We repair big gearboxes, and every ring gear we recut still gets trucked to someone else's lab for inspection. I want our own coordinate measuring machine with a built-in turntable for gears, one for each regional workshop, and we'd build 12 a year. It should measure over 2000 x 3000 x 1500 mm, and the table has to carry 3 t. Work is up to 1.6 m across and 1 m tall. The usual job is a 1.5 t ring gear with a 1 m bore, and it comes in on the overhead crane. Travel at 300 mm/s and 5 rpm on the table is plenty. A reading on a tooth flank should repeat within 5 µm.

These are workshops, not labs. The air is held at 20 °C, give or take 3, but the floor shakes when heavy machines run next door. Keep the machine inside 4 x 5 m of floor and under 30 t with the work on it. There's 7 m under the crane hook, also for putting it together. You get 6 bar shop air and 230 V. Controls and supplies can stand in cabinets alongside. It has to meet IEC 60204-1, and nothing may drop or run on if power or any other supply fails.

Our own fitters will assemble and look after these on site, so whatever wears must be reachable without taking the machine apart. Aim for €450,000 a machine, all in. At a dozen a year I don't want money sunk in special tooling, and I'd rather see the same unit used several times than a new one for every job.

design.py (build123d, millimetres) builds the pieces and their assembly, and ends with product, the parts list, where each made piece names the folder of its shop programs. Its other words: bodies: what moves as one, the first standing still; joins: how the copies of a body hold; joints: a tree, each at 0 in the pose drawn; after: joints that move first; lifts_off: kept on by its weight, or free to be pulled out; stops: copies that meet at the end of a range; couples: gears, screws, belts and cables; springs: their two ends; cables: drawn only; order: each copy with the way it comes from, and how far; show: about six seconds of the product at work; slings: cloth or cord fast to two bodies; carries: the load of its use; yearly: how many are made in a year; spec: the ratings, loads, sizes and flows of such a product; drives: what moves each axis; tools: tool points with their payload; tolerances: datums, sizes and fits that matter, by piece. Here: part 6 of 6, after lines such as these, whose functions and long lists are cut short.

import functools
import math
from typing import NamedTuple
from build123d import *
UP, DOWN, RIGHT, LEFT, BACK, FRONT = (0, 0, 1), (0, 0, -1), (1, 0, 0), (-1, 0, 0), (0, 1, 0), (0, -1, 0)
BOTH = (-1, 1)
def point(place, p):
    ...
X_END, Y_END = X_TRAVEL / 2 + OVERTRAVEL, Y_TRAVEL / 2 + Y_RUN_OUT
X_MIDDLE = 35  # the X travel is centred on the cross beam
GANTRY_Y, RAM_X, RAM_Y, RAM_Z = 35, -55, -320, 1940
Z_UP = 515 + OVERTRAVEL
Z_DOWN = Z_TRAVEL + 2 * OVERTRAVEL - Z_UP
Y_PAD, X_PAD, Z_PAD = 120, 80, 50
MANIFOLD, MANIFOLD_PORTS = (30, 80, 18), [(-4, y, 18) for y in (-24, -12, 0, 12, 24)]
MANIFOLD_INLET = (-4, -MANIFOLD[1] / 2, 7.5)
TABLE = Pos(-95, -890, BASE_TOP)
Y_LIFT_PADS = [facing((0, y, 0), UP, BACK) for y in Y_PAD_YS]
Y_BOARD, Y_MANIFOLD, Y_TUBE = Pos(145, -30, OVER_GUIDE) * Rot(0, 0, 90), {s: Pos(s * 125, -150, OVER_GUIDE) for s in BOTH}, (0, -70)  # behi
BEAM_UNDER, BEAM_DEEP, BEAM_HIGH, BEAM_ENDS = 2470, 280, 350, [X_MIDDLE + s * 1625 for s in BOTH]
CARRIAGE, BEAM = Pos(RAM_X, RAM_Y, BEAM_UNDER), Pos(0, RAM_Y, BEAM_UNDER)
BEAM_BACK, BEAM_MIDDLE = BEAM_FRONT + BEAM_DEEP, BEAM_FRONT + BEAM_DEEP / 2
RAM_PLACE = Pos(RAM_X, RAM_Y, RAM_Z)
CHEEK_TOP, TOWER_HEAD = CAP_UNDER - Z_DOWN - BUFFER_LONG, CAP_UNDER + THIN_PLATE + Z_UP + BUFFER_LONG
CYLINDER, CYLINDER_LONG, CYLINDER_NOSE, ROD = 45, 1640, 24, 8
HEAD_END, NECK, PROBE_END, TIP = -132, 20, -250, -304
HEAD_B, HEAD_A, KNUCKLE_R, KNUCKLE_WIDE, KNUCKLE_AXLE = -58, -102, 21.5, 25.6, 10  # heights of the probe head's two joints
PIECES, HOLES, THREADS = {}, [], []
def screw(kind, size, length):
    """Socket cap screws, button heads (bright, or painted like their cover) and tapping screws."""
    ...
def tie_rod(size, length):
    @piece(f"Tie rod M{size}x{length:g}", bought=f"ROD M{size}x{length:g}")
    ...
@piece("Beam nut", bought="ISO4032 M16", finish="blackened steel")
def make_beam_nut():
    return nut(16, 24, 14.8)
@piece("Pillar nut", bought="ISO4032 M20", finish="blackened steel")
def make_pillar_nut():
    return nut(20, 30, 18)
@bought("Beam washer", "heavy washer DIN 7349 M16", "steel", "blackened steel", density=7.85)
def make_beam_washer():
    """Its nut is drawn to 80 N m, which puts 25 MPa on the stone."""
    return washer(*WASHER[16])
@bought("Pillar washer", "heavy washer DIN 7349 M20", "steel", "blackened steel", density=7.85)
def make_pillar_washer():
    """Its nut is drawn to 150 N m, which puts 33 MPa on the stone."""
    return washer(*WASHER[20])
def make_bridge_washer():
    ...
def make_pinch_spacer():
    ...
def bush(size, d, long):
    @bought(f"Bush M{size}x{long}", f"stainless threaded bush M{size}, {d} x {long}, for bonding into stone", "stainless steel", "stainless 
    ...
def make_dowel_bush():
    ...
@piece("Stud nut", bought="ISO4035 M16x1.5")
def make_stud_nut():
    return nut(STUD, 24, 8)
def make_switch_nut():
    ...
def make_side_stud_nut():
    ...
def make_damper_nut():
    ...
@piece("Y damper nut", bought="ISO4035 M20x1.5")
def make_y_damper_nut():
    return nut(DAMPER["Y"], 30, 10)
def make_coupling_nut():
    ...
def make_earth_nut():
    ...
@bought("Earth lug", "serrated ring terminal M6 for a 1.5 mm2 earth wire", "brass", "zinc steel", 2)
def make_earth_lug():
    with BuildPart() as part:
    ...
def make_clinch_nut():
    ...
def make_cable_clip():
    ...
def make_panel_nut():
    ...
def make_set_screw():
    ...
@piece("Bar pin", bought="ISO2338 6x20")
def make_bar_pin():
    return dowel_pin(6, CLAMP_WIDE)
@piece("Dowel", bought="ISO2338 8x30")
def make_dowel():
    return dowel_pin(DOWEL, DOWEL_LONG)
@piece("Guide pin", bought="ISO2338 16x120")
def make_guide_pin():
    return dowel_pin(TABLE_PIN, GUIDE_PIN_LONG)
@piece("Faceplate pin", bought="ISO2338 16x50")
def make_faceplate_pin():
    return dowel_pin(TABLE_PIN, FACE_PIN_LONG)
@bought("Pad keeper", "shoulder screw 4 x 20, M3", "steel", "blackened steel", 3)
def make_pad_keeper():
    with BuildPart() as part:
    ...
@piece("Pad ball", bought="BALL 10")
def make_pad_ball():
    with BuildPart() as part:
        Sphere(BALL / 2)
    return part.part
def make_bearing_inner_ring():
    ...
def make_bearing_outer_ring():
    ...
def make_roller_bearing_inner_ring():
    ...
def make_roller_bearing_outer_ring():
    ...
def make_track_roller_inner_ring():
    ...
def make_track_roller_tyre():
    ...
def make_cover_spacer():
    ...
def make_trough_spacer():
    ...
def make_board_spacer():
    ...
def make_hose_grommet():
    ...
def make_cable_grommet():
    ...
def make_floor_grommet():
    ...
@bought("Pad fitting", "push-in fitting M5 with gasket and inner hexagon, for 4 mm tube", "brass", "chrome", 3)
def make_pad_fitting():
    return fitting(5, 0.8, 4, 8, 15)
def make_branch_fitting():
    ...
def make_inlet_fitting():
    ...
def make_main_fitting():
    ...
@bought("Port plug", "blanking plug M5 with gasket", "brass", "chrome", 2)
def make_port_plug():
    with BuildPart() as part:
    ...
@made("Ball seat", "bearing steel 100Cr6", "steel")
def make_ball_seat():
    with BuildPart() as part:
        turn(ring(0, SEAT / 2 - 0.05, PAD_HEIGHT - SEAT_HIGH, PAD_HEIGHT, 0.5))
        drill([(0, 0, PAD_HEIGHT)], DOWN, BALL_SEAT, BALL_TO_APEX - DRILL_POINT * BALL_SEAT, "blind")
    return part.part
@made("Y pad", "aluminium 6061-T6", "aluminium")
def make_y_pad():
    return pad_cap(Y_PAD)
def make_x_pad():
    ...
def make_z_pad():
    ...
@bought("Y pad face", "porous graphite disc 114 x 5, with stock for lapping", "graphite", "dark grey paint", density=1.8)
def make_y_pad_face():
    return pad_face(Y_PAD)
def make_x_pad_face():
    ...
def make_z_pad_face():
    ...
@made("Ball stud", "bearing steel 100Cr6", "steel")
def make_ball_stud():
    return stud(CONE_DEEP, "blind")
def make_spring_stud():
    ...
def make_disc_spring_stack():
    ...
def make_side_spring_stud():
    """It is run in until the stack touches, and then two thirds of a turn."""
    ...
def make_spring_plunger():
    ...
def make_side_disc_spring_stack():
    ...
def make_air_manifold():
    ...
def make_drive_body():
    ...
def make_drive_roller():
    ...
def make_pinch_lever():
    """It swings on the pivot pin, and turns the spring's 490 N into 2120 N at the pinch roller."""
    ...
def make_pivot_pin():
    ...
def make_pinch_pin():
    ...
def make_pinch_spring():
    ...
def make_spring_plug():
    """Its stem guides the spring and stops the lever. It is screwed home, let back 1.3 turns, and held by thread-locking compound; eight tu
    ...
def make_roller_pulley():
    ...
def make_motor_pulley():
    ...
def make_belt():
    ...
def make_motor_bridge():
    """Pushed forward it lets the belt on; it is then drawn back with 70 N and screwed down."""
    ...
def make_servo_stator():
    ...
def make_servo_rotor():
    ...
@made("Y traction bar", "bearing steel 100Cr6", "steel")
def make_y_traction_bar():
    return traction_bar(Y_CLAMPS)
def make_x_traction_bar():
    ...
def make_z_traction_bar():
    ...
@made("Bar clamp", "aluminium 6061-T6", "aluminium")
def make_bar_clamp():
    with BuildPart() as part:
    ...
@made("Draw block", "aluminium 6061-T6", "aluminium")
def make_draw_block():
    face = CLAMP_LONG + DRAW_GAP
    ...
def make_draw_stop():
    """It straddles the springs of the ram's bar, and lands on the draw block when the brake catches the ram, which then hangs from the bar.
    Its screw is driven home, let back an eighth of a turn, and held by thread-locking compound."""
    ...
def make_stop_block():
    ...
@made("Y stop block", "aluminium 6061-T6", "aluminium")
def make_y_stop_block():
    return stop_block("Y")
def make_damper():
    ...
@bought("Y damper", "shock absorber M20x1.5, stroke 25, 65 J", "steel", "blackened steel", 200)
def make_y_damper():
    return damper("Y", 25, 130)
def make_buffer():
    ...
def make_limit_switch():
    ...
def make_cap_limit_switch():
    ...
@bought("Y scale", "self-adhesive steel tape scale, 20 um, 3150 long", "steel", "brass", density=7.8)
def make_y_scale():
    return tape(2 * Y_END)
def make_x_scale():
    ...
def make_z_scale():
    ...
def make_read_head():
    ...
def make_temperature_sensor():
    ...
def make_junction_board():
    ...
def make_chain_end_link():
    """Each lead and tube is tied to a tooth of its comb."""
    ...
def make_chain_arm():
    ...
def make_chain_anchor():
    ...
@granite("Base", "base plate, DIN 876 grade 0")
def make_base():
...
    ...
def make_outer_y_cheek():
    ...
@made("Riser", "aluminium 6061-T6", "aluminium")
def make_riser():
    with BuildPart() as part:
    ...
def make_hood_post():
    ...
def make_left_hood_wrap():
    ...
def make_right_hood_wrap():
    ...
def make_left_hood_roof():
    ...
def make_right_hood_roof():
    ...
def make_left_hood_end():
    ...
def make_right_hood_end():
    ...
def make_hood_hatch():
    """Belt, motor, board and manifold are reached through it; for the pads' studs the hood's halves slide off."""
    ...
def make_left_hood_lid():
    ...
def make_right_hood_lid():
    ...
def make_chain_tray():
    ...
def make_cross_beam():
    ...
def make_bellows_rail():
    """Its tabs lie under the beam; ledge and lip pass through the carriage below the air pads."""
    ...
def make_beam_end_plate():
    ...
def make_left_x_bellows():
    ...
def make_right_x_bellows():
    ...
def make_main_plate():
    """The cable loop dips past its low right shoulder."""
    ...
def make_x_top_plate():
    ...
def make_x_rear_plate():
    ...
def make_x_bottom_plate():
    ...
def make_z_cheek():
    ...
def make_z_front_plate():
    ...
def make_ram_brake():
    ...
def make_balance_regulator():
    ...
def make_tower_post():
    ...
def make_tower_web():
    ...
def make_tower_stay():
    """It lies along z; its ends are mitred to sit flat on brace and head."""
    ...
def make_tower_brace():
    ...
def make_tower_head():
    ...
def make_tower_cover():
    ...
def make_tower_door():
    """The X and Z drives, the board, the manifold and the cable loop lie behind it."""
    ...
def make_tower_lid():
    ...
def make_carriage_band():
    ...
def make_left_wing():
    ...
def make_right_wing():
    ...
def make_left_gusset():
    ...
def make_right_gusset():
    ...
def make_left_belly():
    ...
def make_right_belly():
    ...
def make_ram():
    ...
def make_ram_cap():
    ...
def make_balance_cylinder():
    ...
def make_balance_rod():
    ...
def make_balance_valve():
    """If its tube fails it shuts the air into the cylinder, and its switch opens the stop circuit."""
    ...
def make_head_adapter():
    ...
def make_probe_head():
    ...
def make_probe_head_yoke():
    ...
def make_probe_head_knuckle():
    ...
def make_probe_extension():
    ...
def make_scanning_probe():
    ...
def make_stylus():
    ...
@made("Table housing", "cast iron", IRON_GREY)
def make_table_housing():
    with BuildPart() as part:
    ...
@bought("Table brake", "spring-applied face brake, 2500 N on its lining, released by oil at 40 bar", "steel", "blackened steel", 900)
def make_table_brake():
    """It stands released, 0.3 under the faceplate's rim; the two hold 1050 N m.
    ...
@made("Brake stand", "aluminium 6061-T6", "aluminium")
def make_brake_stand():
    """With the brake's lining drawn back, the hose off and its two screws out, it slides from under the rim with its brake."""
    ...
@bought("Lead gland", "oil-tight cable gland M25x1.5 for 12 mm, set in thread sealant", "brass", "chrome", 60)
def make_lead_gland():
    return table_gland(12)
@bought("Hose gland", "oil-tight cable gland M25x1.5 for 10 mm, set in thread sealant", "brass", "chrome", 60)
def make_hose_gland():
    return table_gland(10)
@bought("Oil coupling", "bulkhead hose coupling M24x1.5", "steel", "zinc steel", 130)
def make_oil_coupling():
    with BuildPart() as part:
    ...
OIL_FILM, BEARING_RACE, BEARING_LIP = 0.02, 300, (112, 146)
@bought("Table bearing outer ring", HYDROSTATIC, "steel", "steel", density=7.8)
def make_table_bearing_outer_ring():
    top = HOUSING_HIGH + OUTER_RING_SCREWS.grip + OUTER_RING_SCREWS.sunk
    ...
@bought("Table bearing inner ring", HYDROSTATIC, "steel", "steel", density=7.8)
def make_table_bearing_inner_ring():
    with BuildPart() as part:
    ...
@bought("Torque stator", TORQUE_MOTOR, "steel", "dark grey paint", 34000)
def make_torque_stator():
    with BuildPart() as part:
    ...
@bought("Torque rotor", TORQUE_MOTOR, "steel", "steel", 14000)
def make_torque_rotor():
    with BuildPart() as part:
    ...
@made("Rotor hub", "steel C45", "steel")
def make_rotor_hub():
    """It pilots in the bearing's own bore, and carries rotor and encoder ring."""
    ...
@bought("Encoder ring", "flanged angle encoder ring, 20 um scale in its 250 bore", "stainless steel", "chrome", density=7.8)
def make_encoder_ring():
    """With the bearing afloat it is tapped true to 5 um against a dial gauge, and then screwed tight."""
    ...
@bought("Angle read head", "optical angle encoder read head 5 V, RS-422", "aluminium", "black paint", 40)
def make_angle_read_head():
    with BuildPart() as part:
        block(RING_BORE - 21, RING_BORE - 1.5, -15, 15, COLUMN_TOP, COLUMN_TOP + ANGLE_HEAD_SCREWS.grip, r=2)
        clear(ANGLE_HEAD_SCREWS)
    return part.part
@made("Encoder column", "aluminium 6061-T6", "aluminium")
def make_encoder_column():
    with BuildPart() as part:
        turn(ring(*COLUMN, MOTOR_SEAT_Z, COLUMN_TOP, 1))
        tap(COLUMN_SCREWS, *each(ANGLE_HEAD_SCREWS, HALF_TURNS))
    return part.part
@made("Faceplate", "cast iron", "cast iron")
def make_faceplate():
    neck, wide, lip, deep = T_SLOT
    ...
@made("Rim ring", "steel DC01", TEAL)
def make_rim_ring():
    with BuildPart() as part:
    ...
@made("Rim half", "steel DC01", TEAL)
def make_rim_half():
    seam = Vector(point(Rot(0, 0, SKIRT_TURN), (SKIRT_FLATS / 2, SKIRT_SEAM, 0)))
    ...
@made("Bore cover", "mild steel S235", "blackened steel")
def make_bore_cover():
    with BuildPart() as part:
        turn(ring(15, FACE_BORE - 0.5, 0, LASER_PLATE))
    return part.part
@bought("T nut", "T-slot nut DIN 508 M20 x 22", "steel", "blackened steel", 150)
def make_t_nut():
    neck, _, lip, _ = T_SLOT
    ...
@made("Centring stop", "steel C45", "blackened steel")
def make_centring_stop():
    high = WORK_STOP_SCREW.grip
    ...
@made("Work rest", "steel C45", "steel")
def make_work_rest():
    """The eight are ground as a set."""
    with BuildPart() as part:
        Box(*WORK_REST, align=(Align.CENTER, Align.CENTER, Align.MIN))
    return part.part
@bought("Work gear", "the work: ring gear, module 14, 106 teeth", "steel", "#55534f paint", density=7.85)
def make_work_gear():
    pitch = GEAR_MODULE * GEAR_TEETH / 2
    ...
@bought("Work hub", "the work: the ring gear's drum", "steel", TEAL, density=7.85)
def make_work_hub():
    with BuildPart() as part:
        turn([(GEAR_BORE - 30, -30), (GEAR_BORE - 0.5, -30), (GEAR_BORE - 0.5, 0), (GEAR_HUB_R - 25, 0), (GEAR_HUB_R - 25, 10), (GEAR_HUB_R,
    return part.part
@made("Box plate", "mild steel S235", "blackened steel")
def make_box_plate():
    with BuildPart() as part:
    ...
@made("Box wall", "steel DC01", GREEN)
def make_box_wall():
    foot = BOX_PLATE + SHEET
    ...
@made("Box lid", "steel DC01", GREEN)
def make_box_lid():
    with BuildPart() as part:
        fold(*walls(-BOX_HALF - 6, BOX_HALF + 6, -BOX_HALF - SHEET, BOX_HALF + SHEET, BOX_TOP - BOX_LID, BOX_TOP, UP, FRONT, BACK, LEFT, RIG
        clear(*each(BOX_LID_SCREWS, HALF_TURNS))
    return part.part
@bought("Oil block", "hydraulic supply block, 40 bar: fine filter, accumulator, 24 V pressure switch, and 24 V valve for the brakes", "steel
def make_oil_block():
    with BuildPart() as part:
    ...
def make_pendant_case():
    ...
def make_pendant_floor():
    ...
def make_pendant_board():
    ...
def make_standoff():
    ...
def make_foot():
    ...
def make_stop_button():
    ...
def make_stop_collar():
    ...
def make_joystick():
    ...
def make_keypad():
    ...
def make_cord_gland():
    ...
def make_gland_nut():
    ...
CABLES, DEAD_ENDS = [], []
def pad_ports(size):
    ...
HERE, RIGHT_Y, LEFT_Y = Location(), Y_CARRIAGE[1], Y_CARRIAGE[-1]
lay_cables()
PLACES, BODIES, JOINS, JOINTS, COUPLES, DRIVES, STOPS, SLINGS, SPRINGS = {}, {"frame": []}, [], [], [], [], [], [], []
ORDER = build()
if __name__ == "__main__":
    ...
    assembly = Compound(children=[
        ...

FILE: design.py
        *[place * make_limit_switch() for place in PLACES[make_limit_switch]],  # Limit switch
        *[place * make_switch_nut() for place in PLACES[make_switch_nut]],  # Switch nut
        *[place * make_read_head() for place in PLACES[make_read_head]],  # Read head
        *[place * make_air_manifold() for place in PLACES[make_air_manifold]],  # Air manifold
        *[place * make_inlet_fitting() for place in PLACES[make_inlet_fitting]],  # Inlet fitting
        *[place * make_drive_body() for place in PLACES[make_drive_body]],  # Drive body
        *[place * make_roller_bearing_outer_ring() for place in PLACES[make_roller_bearing_outer_ring]],  # Roller bearing outer ring
        *[place * make_roller_bearing_inner_ring() for place in PLACES[make_roller_bearing_inner_ring]],  # Roller bearing inner ring
        *[place * make_bearing_outer_ring() for place in PLACES[make_bearing_outer_ring]],  # Bearing outer ring
        *[place * make_bearing_inner_ring() for place in PLACES[make_bearing_inner_ring]],  # Bearing inner ring
        *[place * make_drive_roller() for place in PLACES[make_drive_roller]],  # Drive roller
        *[place * make_pinch_lever() for place in PLACES[make_pinch_lever]],  # Pinch lever
        *[place * make_pivot_pin() for place in PLACES[make_pivot_pin]],  # Pivot pin
        *[place * make_pinch_pin() for place in PLACES[make_pinch_pin]],  # Pinch pin
        *[place * make_track_roller_tyre() for place in PLACES[make_track_roller_tyre]],  # Track roller tyre
        *[place * make_track_roller_inner_ring() for place in PLACES[make_track_roller_inner_ring]],  # Track roller inner ring
        *[place * make_pinch_spacer() for place in PLACES[make_pinch_spacer]],  # Pinch spacer
        *[place * make_pinch_spring() for place in PLACES[make_pinch_spring]],  # Pinch spring
        *[place * make_spring_plug() for place in PLACES[make_spring_plug]],  # Spring plug
        *[place * make_roller_pulley() for place in PLACES[make_roller_pulley]],  # Roller pulley

        *[place * make_set_screw() for place in PLACES[make_set_screw]],  # Set screw
        *[place * make_belt() for place in PLACES[make_belt]],  # Belt
        *[place * make_motor_bridge() for place in PLACES[make_motor_bridge]],  # Motor bridge
        *[place * make_servo_stator() for place in PLACES[make_servo_stator]],  # Servo stator
        *[place * make_servo_rotor() for place in PLACES[make_servo_rotor]],  # Servo rotor
        *[place * make_motor_pulley() for place in PLACES[make_motor_pulley]],  # Motor pulley
        *[place * make_bridge_washer() for place in PLACES[make_bridge_washer]],  # Bridge washer
        *[place * make_hood_post() for place in PLACES[make_hood_post]],  # Hood post
        *[place * make_lower_cover_a() for place in PLACES[make_lower_cover_a]],  # Lower cover A
        *[place * make_lower_cover_b() for place in PLACES[make_lower_cover_b]],  # Lower cover B
        *[place * make_left_end_box() for place in PLACES[make_left_end_box]],  # Left end box
        PLACES[make_right_guide_beam][0] * make_right_guide_beam(),  # Right guide beam-1
        *[place * make_temperature_sensor() for place in PLACES[make_temperature_sensor]],  # Temperature sensor
        *[place * make_right_end_plate() for place in PLACES[make_right_end_plate]],  # Right end plate
        PLACES[make_right_y_plate][0] * make_right_y_plate(),  # Right Y plate-1
        PLACES[make_main_fitting][0] * make_main_fitting(),  # Main fitting-1
        *[place * make_branch_fitting() for place in PLACES[make_branch_fitting]],  # Branch fitting
        *[place * make_board_spacer() for place in PLACES[make_board_spacer]],  # Board spacer
        *[place * make_junction_board() for place in PLACES[make_junction_board]],  # Junction board
        PLACES[make_outer_y_cheek][0] * make_outer_y_cheek(),  # Outer Y cheek-1
        *[place * make_side_spring_stud() for place in PLACES[make_side_spring_stud]],  # Side spring stud
        *[place * make_side_stud_nut() for place in PLACES[make_side_stud_nut]],  # Side stud nut
        *[place * make_side_disc_spring_stack() for place in PLACES[make_side_disc_spring_stack]],  # Side disc spring stack
        *[place * make_spring_plunger() for place in PLACES[make_spring_plunger]],  # Spring plunger
        PLACES[make_y_cheek][0] * make_y_cheek(),  # Y cheek-1
        *[place * make_chain_arm() for place in PLACES[make_chain_arm]],  # Chain arm
        *[place * make_chain_end_link() for place in PLACES[make_chain_end_link]],  # Chain end link
        *[place * make_trough_spacer() for place in PLACES[make_trough_spacer]],  # Trough spacer
        PLACES[make_outer_cover_front][0] * make_outer_cover_front(),  # Outer cover front-1
        PLACES[make_outer_cover_rear][0] * make_outer_cover_rear(),  # Outer cover rear-1
        *[place * make_right_end_box() for place in PLACES[make_right_end_box]],  # Right end box
        PLACES[make_cross_beam][0] * make_cross_beam(),  # Cross beam-1
        *[place * make_dowel_bush() for place in PLACES[make_dowel_bush]],  # Dowel bush
        *[place * make_bellows_rail() for place in PLACES[make_bellows_rail]],  # Bellows rail
        PLACES[make_x_scale][0] * make_x_scale(),  # X scale-1
        PLACES[make_x_traction_bar][0] * make_x_traction_bar(),  # X traction bar-1
        *[place * make_stop_block() for place in PLACES[make_stop_block]],  # Stop block
        *[place * make_damper() for place in PLACES[make_damper]],  # Damper
        *[place * make_damper_nut() for place in PLACES[make_damper_nut]],  # Damper nut
        PLACES[make_ram][0] * make_ram(),  # Ram-1
        PLACES[make_z_scale][0] * make_z_scale(),  # Z scale-1
        PLACES[make_z_traction_bar][0] * make_z_traction_bar(),  # Z traction bar-1
        *[place * make_disc_spring_stack() for place in PLACES[make_disc_spring_stack]],  # Disc spring stack
        PLACES[make_draw_stop][0] * make_draw_stop(),  # Draw stop-1
        PLACES[make_head_adapter][0] * make_head_adapter(),  # Head adapter-1
        PLACES[make_ram_cap][0] * make_ram_cap(),  # Ram cap-1
        PLACES[make_balance_cylinder][0] * make_balance_cylinder(),  # Balance cylinder-1
        PLACES[make_balance_rod][0] * make_balance_rod(),  # Balance rod-1
        PLACES[make_balance_valve][0] * make_balance_valve(),  # Balance valve-1
        *[place * make_cable_clip() for place in PLACES[make_cable_clip]],  # Cable clip
        PLACES[make_x_top_plate][0] * make_x_top_plate(),  # X top plate-1
        *[place * make_x_pad() for place in PLACES[make_x_pad]],  # X pad
        *[place * make_x_pad_face() for place in PLACES[make_x_pad_face]],  # X pad face
        PLACES[make_main_plate][0] * make_main_plate(),  # Main plate-1
        PLACES[make_cap_limit_switch][0] * make_cap_limit_switch(),  # Cap limit switch-1
        *[place * make_spring_stud() for place in PLACES[make_spring_stud]],  # Spring stud
        *[place * make_z_pad() for place in PLACES[make_z_pad]],  # Z pad
        *[place * make_z_pad_face() for place in PLACES[make_z_pad_face]],  # Z pad face
        *[place * make_z_cheek() for place in PLACES[make_z_cheek]],  # Z cheek
        *[place * make_buffer() for place in PLACES[make_buffer]],  # Buffer
        PLACES[make_ram_brake][0] * make_ram_brake(),  # Ram brake-1
        PLACES[make_x_rear_plate][0] * make_x_rear_plate(),  # X rear plate-1
        PLACES[make_x_bottom_plate][0] * make_x_bottom_plate(),  # X bottom plate-1
        PLACES[make_z_front_plate][0] * make_z_front_plate(),  # Z front plate-1
        *[place * make_tower_post() for place in PLACES[make_tower_post]],  # Tower post
        PLACES[make_tower_brace][0] * make_tower_brace(),  # Tower brace-1
        *[place * make_tower_web() for place in PLACES[make_tower_web]],  # Tower web
        *[place * make_tower_stay() for place in PLACES[make_tower_stay]],  # Tower stay
        PLACES[make_tower_head][0] * make_tower_head(),  # Tower head-1
        *[place * make_cover_spacer() for place in PLACES[make_cover_spacer]],  # Cover spacer
        PLACES[make_left_hood_wrap][0] * make_left_hood_wrap(),  # Left hood wrap-1
        PLACES[make_left_hood_roof][0] * make_left_hood_roof(),  # Left hood roof-1
        PLACES[make_left_hood_lid][0] * make_left_hood_lid(),  # Left hood lid-1
        *[place * make_left_hood_end() for place in PLACES[make_left_hood_end]],  # Left hood end
        *[place * make_clinch_nut() for place in PLACES[make_clinch_nut]],  # Clinch nut
        *[place * make_hood_hatch() for place in PLACES[make_hood_hatch]],  # Hood hatch
        PLACES[make_left_front_bellows][0] * make_left_front_bellows(),  # Left front bellows-1
        PLACES[make_left_rear_bellows][0] * make_left_rear_bellows(),  # Left rear bellows-1
        PLACES[make_right_hood_wrap][0] * make_right_hood_wrap(),  # Right hood wrap-1
        PLACES[make_right_hood_roof][0] * make_right_hood_roof(),  # Right hood roof-1
        PLACES[make_right_hood_lid][0] * make_right_hood_lid(),  # Right hood lid-1
        *[place * make_right_hood_end() for place in PLACES[make_right_hood_end]],  # Right hood end
        PLACES[make_right_front_bellows][0] * make_right_front_bellows(),  # Right front bellows-1
        PLACES[make_right_rear_bellows][0] * make_right_rear_bellows(),  # Right rear bellows-1
        PLACES[make_carriage_band][0] * make_carriage_band(),  # Carriage band-1
        PLACES[make_left_belly][0] * make_left_belly(),  # Left belly-1
        PLACES[make_right_belly][0] * make_right_belly(),  # Right belly-1
        *[place * make_cable_grommet() for place in PLACES[make_cable_grommet]],  # Cable grommet
        PLACES[make_left_wing][0] * make_left_wing(),  # Left wing-1
        PLACES[make_right_wing][0] * make_right_wing(),  # Right wing-1
        PLACES[make_left_gusset][0] * make_left_gusset(),  # Left gusset-1
        PLACES[make_right_gusset][0] * make_right_gusset(),  # Right gusset-1
        PLACES[make_tower_cover][0] * make_tower_cover(),  # Tower cover-1
        PLACES[make_tower_lid][0] * make_tower_lid(),  # Tower lid-1
        PLACES[make_tower_door][0] * make_tower_door(),  # Tower door-1
        *[place * make_beam_end_plate() for place in PLACES[make_beam_end_plate]],  # Beam end plate
        PLACES[make_left_x_bellows][0] * make_left_x_bellows(),  # Left X bellows-1
        PLACES[make_right_x_bellows][0] * make_right_x_bellows(),  # Right X bellows-1
        PLACES[make_chain_tray][0] * make_chain_tray(),  # Chain tray-1
        *[place * make_chain_anchor() for place in PLACES[make_chain_anchor]],  # Chain anchor
        *[place * make_floor_grommet() for place in PLACES[make_floor_grommet]],  # Floor grommet
        PLACES[make_probe_head][0] * make_probe_head(),  # Probe head-1
        PLACES[make_probe_head_yoke][0] * make_probe_head_yoke(),  # Probe head yoke-1
        PLACES[make_probe_head_knuckle][0] * make_probe_head_knuckle(),  # Probe head knuckle-1
        PLACES[make_probe_extension][0] * make_probe_extension(),  # Probe extension-1
        PLACES[make_scanning_probe][0] * make_scanning_probe(),  # Scanning probe-1
        PLACES[make_stylus][0] * make_stylus(),  # Stylus-1
        PLACES[make_duct][0] * make_duct(),  # Duct-1
        PLACES[make_duct_chute][0] * make_duct_chute(),  # Duct chute-1
        *[place * make_hose_grommet() for place in PLACES[make_hose_grommet]],  # Hose grommet
        *[place * make_supply_socket() for place in PLACES[make_supply_socket]],  # Supply socket
        PLACES[make_front_trough][0] * make_front_trough(),  # Front trough-1
        *[place * make_trough_end() for place in PLACES[make_trough_end]],  # Trough end
        *[place * make_trough_cap() for place in PLACES[make_trough_cap]],  # Trough cap
        PLACES[make_rear_trough][0] * make_rear_trough(),  # Rear trough-1
        PLACES[make_air_service_unit][0] * make_air_service_unit(),  # Air service unit-1
        PLACES[make_balance_regulator][0] * make_balance_regulator(),  # Balance regulator-1
        PLACES[make_pendant_holder][0] * make_pendant_holder(),  # Pendant holder-1
        PLACES[make_cord_saddle][0] * make_cord_saddle(),  # Cord saddle-1
        *[place * make_stop_station() for place in PLACES[make_stop_station]],  # Stop station
        PLACES[make_supply_panel][0] * make_supply_panel(),  # Supply panel-1
        *[place * make_coupling_nut() for place in PLACES[make_coupling_nut]],  # Coupling nut
        PLACES[make_earth_nut][0] * make_earth_nut(),  # Earth nut-1
        PLACES[make_plinth_end][0] * make_plinth_end(),  # Plinth end-1
        *[place * make_plinth_side() for place in PLACES[make_plinth_side]],  # Plinth side
        PLACES[make_pendant_case][0] * make_pendant_case(),  # Pendant case-1
        PLACES[make_stop_collar][0] * make_stop_collar(),  # Stop collar-1
        PLACES[make_stop_button][0] * make_stop_button(),  # Stop button-1
        PLACES[make_joystick][0] * make_joystick(),  # Joystick-1
        *[place * make_panel_nut() for place in PLACES[make_panel_nut]],  # Panel nut
        PLACES[make_keypad][0] * make_keypad(),  # Keypad-1
        PLACES[make_cord_gland][0] * make_cord_gland(),  # Cord gland-1
        PLACES[make_gland_nut][0] * make_gland_nut(),  # Gland nut-1
        PLACES[make_pendant_floor][0] * make_pendant_floor(),  # Pendant floor-1
        *[place * make_standoff() for place in PLACES[make_standoff]],  # Standoff
        PLACES[make_pendant_board][0] * make_pendant_board(),  # Pendant board-1
        *[place * make_foot() for place in PLACES[make_foot]],  # Foot
        *[place * bush(4, 8, 12)() for place in PLACES[bush(4, 8, 12)]],  # Bush M4x12
        *[place * bush(5, 8, 18)() for place in PLACES[bush(5, 8, 18)]],  # Bush M5x18
        *[place * bush(6, 10, 22)() for place in PLACES[bush(6, 10, 22)]],  # Bush M6x22
        *[place * bush(8, 15, 25)() for place in PLACES[bush(8, 15, 25)]],  # Bush M8x25
        *[place * bush(16, 28, 100)() for place in PLACES[bush(16, 28, 100)]],  # Bush M16x100
        *[place * bush(20, 32, 50)() for place in PLACES[bush(20, 32, 50)]],  # Bush M20x50
        *[place * bush(20, 36, 120)() for place in PLACES[bush(20, 36, 120)]],  # Bush M20x120
        *[place * screw("Button screw", 4, 6)() for place in PLACES[screw("Button screw", 4, 6)]],  # Button screw M4x6
        *[place * screw("Button screw", 5, 12)() for place in PLACES[screw("Button screw", 5, 12)]],  # Button screw M5x12
        *[place * screw("Button screw", 5, 16)() for place in PLACES[screw("Button screw", 5, 16)]],  # Button screw M5x16
        *[place * screw("Button screw", 6, 12)() for place in PLACES[screw("Button screw", 6, 12)]],  # Button screw M6x12
        *[place * screw("Button screw", 8, 12)() for place in PLACES[screw("Button screw", 8, 12)]],  # Button screw M8x12
        *[place * screw("Cover screw", 6, 12)() for place in PLACES[screw("Cover screw", 6, 12)]],  # Cover screw M6x12
        *[place * screw("Screw", 3, 6)() for place in PLACES[screw("Screw", 3, 6)]],  # Screw M3x6
        *[place * screw("Screw", 3, 10)() for place in PLACES[screw("Screw", 3, 10)]],  # Screw M3x10
        *[place * screw("Screw", 4, 12)() for place in PLACES[screw("Screw", 4, 12)]],  # Screw M4x12
        *[place * screw("Screw", 4, 30)() for place in PLACES[screw("Screw", 4, 30)]],  # Screw M4x30
        *[place * screw("Screw", 5, 16)() for place in PLACES[screw("Screw", 5, 16)]],  # Screw M5x16
        *[place * screw("Screw", 5, 20)() for place in PLACES[screw("Screw", 5, 20)]],  # Screw M5x20
        *[place * screw("Screw", 5, 25)() for place in PLACES[screw("Screw", 5, 25)]],  # Screw M5x25
        *[place * screw("Screw", 5, 30)() for place in PLACES[screw("Screw", 5, 30)]],  # Screw M5x30
        *[place * screw("Screw", 5, 40)() for place in PLACES[screw("Screw", 5, 40)]],  # Screw M5x40
        *[place * screw("Screw", 6, 25)() for place in PLACES[screw("Screw", 6, 25)]],  # Screw M6x25
        *[place * screw("Screw", 6, 30)() for place in PLACES[screw("Screw", 6, 30)]],  # Screw M6x30
        *[place * screw("Screw", 6, 40)() for place in PLACES[screw("Screw", 6, 40)]],  # Screw M6x40
        *[place * screw("Screw", 8, 20)() for place in PLACES[screw("Screw", 8, 20)]],  # Screw M8x20
        *[place * screw("Screw", 8, 30)() for place in PLACES[screw("Screw", 8, 30)]],  # Screw M8x30
        *[place * screw("Screw", 8, 40)() for place in PLACES[screw("Screw", 8, 40)]],  # Screw M8x40
        *[place * screw("Screw", 8, 50)() for place in PLACES[screw("Screw", 8, 50)]],  # Screw M8x50
        *[place * screw("Screw", 8, 60)() for place in PLACES[screw("Screw", 8, 60)]],  # Screw M8x60
        *[place * screw("Screw", 8, 70)() for place in PLACES[screw("Screw", 8, 70)]],  # Screw M8x70
        *[place * screw("Screw", 10, 30)() for place in PLACES[screw("Screw", 10, 30)]],  # Screw M10x30
        *[place * screw("Screw", 10, 45)() for place in PLACES[screw("Screw", 10, 45)]],  # Screw M10x45
        *[place * screw("Screw", 12, 50)() for place in PLACES[screw("Screw", 12, 50)]],  # Screw M12x50
        *[place * screw("Screw", 12, 60)() for place in PLACES[screw("Screw", 12, 60)]],  # Screw M12x60
        *[place * screw("Screw", 12, 90)() for place in PLACES[screw("Screw", 12, 90)]],  # Screw M12x90
        *[place * screw("Screw", 12, 180)() for place in PLACES[screw("Screw", 12, 180)]],  # Screw M12x180
        *[place * screw("Screw", 20, 70)() for place in PLACES[screw("Screw", 20, 70)]],  # Screw M20x70
        *[place * screw("Screw", 20, 140)() for place in PLACES[screw("Screw", 20, 140)]],  # Screw M20x140
        *[place * screw("Tapping screw", 2.9, 9.5)() for place in PLACES[screw("Tapping screw", 2.9, 9.5)]],  # Tapping screw 2.9x9.5
        *[place * screw("Tapping screw", 4.2, 9.5)() for place in PLACES[screw("Tapping screw", 4.2, 9.5)]],  # Tapping screw 4.2x9.5
        *[place * tie_rod(16, 380)() for place in PLACES[tie_rod(16, 380)]],  # Tie rod M16x380
        *[place * tie_rod(16, 500)() for place in PLACES[tie_rod(16, 500)]],  # Tie rod M16x500
        *[place * tie_rod(20, 420)() for place in PLACES[tie_rod(20, 420)]],  # Tie rod M20x420
        *[place * tie_rod(20, 470)() for place in PLACES[tie_rod(20, 470)]],  # Tie rod M20x470
    ])

product = {
    "name": "Gantry coordinate and gear measuring machine",
    "yearly": 12,
    "pieces": PIECES,
    "bodies": BODIES,
    "joins": JOINS,  # welds are TIG seams, ground flush before the powder coat
    "joints": [
        {"name": "Y", "type": "slide", "on": "frame", "moves": "gantry", "at": point(RIGHT_Y, (0, 0, 0)), "axis": BACK, "range": [-Y_END - GANTRY_Y, Y_END - GANTRY_Y], "lifts_off": True},  # it floats on open pads, and only its weight keeps it down
        {"name": "X", "type": "slide", "on": "gantry", "moves": "carriage", "at": point(CARRIAGE, (0, BEAM_MIDDLE, BEAM_HIGH / 2)), "axis": RIGHT, "range": [X_MIDDLE + s * X_END - RAM_X for s in BOTH]},
        {"name": "Z", "type": "slide", "on": "carriage", "moves": "ram", "at": point(CARRIAGE, (0, 0, BEAM_HIGH / 2)), "axis": UP, "range": [-Z_DOWN, Z_UP], "after": {"Y": 1200}},  # its lowest point lies behind the table
        {"name": "C", "type": "hinge", "on": "frame", "moves": "table", "at": point(TABLE, (0, 0, sum(BEARING_LIP) / 2)), "axis": UP},
        {"name": "B", "type": "hinge", "on": "ram", "moves": "yoke", "at": point(RAM_PLACE, (0, 0, HEAD_B + 10)), "axis": UP, "range": [-180, 180]},
        {"name": "A", "type": "hinge", "on": "yoke", "moves": "probe", "at": point(RAM_PLACE, (0, 0, HEAD_A)), "axis": BACK, "range": [0, 105]},
        *JOINTS],
    "couples": COUPLES,
    "stops": STOPS,
    "slings": SLINGS,
    "springs": [{"copy": "Balance rod-1", "from": ["carriage", point(CARRIAGE, (0, 0, TOWER_HEAD))], "to": ["ram", point(CARRIAGE, (0, 0, TOWER_HEAD - CYLINDER_LONG))]}, *SPRINGS],
    "drives": DRIVES,
    "tools": [{"on": "Stylus-1", "at": point(RAM_PLACE, (0, 0, TIP)), "payload_kg": 0.5}],
    # Rails, all fused in the cabinet, which holds five servo amplifiers with braking resistors, the position channels, the probe and head controller and the safety relay:
    #   48 V, 4 x 5 A (10 A peak): first duct socket -> one screened 7 mm lead each to the left Y, right Y, X and Z servo, with a 24 V pair for its brake (0.4 A)
    #   table amplifier, 230 V, 6 A (10 A peak), behind a residual current breaker: socket of the supply panel -> 12 mm lead under the base -> torque motor;
    #   earth wires from that socket to the panel's stud, and on to the table housing; the stud's outer lug takes the hall's bonding wire
    #   24 V, 4 A: second and third duct socket -> two screened trunks of 31 twisted pairs -> junction boards on gantry and carriage -> eight limit switches, the balance
    #   valve's pressure switch and the ram brake's valve; fourth socket -> the air unit's valve and pressure switch; supply panel -> the oil block's brake valve and pressure switch
    #   head controller, 24 V, 1.5 A, on its own pair: third socket -> trunk -> carriage board -> probe lead -> the probe head's two motors and locks, commanded over RS-485
    #   5 V, 1 A, made on each board: linear read heads, motor encoders, probe, all on RS-422 pairs with a screen; the table's two read heads go straight to the fourth socket
    #   stop circuit: the hand control's button, the three stop stations (fourth socket), the hall's light barrier, the air, balance and oil pressure switches and the
    #   limits, each of which conducts while all is well, are in series on the safety relay. Stop category 1 (IEC 60204-1): the amplifiers brake at peak current, and
    #   lose their power at standstill or after 1 s; then, or at once if the mains fail, the four motor brakes, the ram brake and the two table brakes close by their springs.
    #   From full speed X stops in 30 mm and Y in 100 mm. The controller holds Y to 180 mm/s in its last 150 mm, from which it stops in 40 mm, short of the dampers.
    #   air, 6 bar: service unit -> its regulator, 5 bar -> 8 mm main -> three manifolds -> 34 pads, which the receiver behind its check valve floats for 4 s; service unit -> three levelling valves -> four isolators;
    #   service unit -> balance regulator -> 8 mm line -> balance valve -> cylinder; the same line holds the ram brake open, so that it closes if the line fails
    #   oil, 40 bar: supply panel -> oil block -> 10 mm hose -> table bearing -> two gutters -> two 18 mm hoses, falling to the supply panel; oil block -> two 6 mm hoses -> table brakes
    "cables": CABLES,
    "order": ORDER,
    # The carriages' plates are screwed together and squared; then their dowel holes are reamed through both, and the free side is eased
    "tolerances": {"together": [[plate, other] for plate, others in (("Left Y plate", ["Riser"]), ("Right Y plate", ["Riser", "Y cheek", "Outer Y cheek"]), ("Z cheek", ["Main plate", "Z front plate"]),
                                                                     ("X top plate", ["Main plate", "X rear plate"]), ("X bottom plate", ["Main plate", "X rear plate"])) for other in others]},
    "carries": [{"on": ["Faceplate-1"], "newtons": 30000}],
    "show": [{"move": {"Z": 350, "X": 985, "Y": -570, "C": 1.7, "A": 90}, "seconds": 1.8},  # the stylus swings level
             {"move": {"Z": -836}, "seconds": 1.5},
             {"move": {"X": 904}, "seconds": 0.4},  # into a tooth gap
             {"move": {"C": 2.215}, "seconds": 0.3},  # the flank comes to the ball
             {"move": {"Z": -719}, "seconds": 0.8, "steady": True},  # and is scanned over the face width
             {"move": {"X": 985}, "seconds": 0.3},
             {"move": {"C": 90, "Z": -777}, "seconds": 1},  # 26 teeth on
             {"move": {"X": 904}, "seconds": 0.3},
             {"move": {"C": 90.52}, "seconds": 0.3},
             {"move": {"X": 985}, "seconds": 0.3},
             {"move": {"Z": -200}, "seconds": 0.8},
             {"move": {"X": -555, "C": 180, "A": 0, "B": 180}, "seconds": 1.5},
             {"move": {"Z": -280.9}, "seconds": 0.5},  # takes the drum's face
             {"move": {"X": 0, "Y": 0, "Z": 0, "B": 0}, "seconds": 1.2}],
    "spec": {"grams": 22_000_000,
             "volts": 230,
             # The tubes join these passages to those of the other manifolds and pads
             "flows": [{"of": "air", "bar": 5, "in": point(RIGHT_Y * Y_MANIFOLD[1] * Pos(0, 10), MANIFOLD_INLET), "out": point(RIGHT_Y * Y_MANIFOLD[1] * Pos(0, 0, -9), MANIFOLD_PORTS[4]), "bore": 2},
                       {"of": "air", "bar": 5, **{end: point(RIGHT_Y * Y_LIFT_PADS[0] * seat, (0, 0, -6)) for end, seat in zip(("in", "out"), pad_ports(Y_PAD))}, "bore": 1.2}]},
}
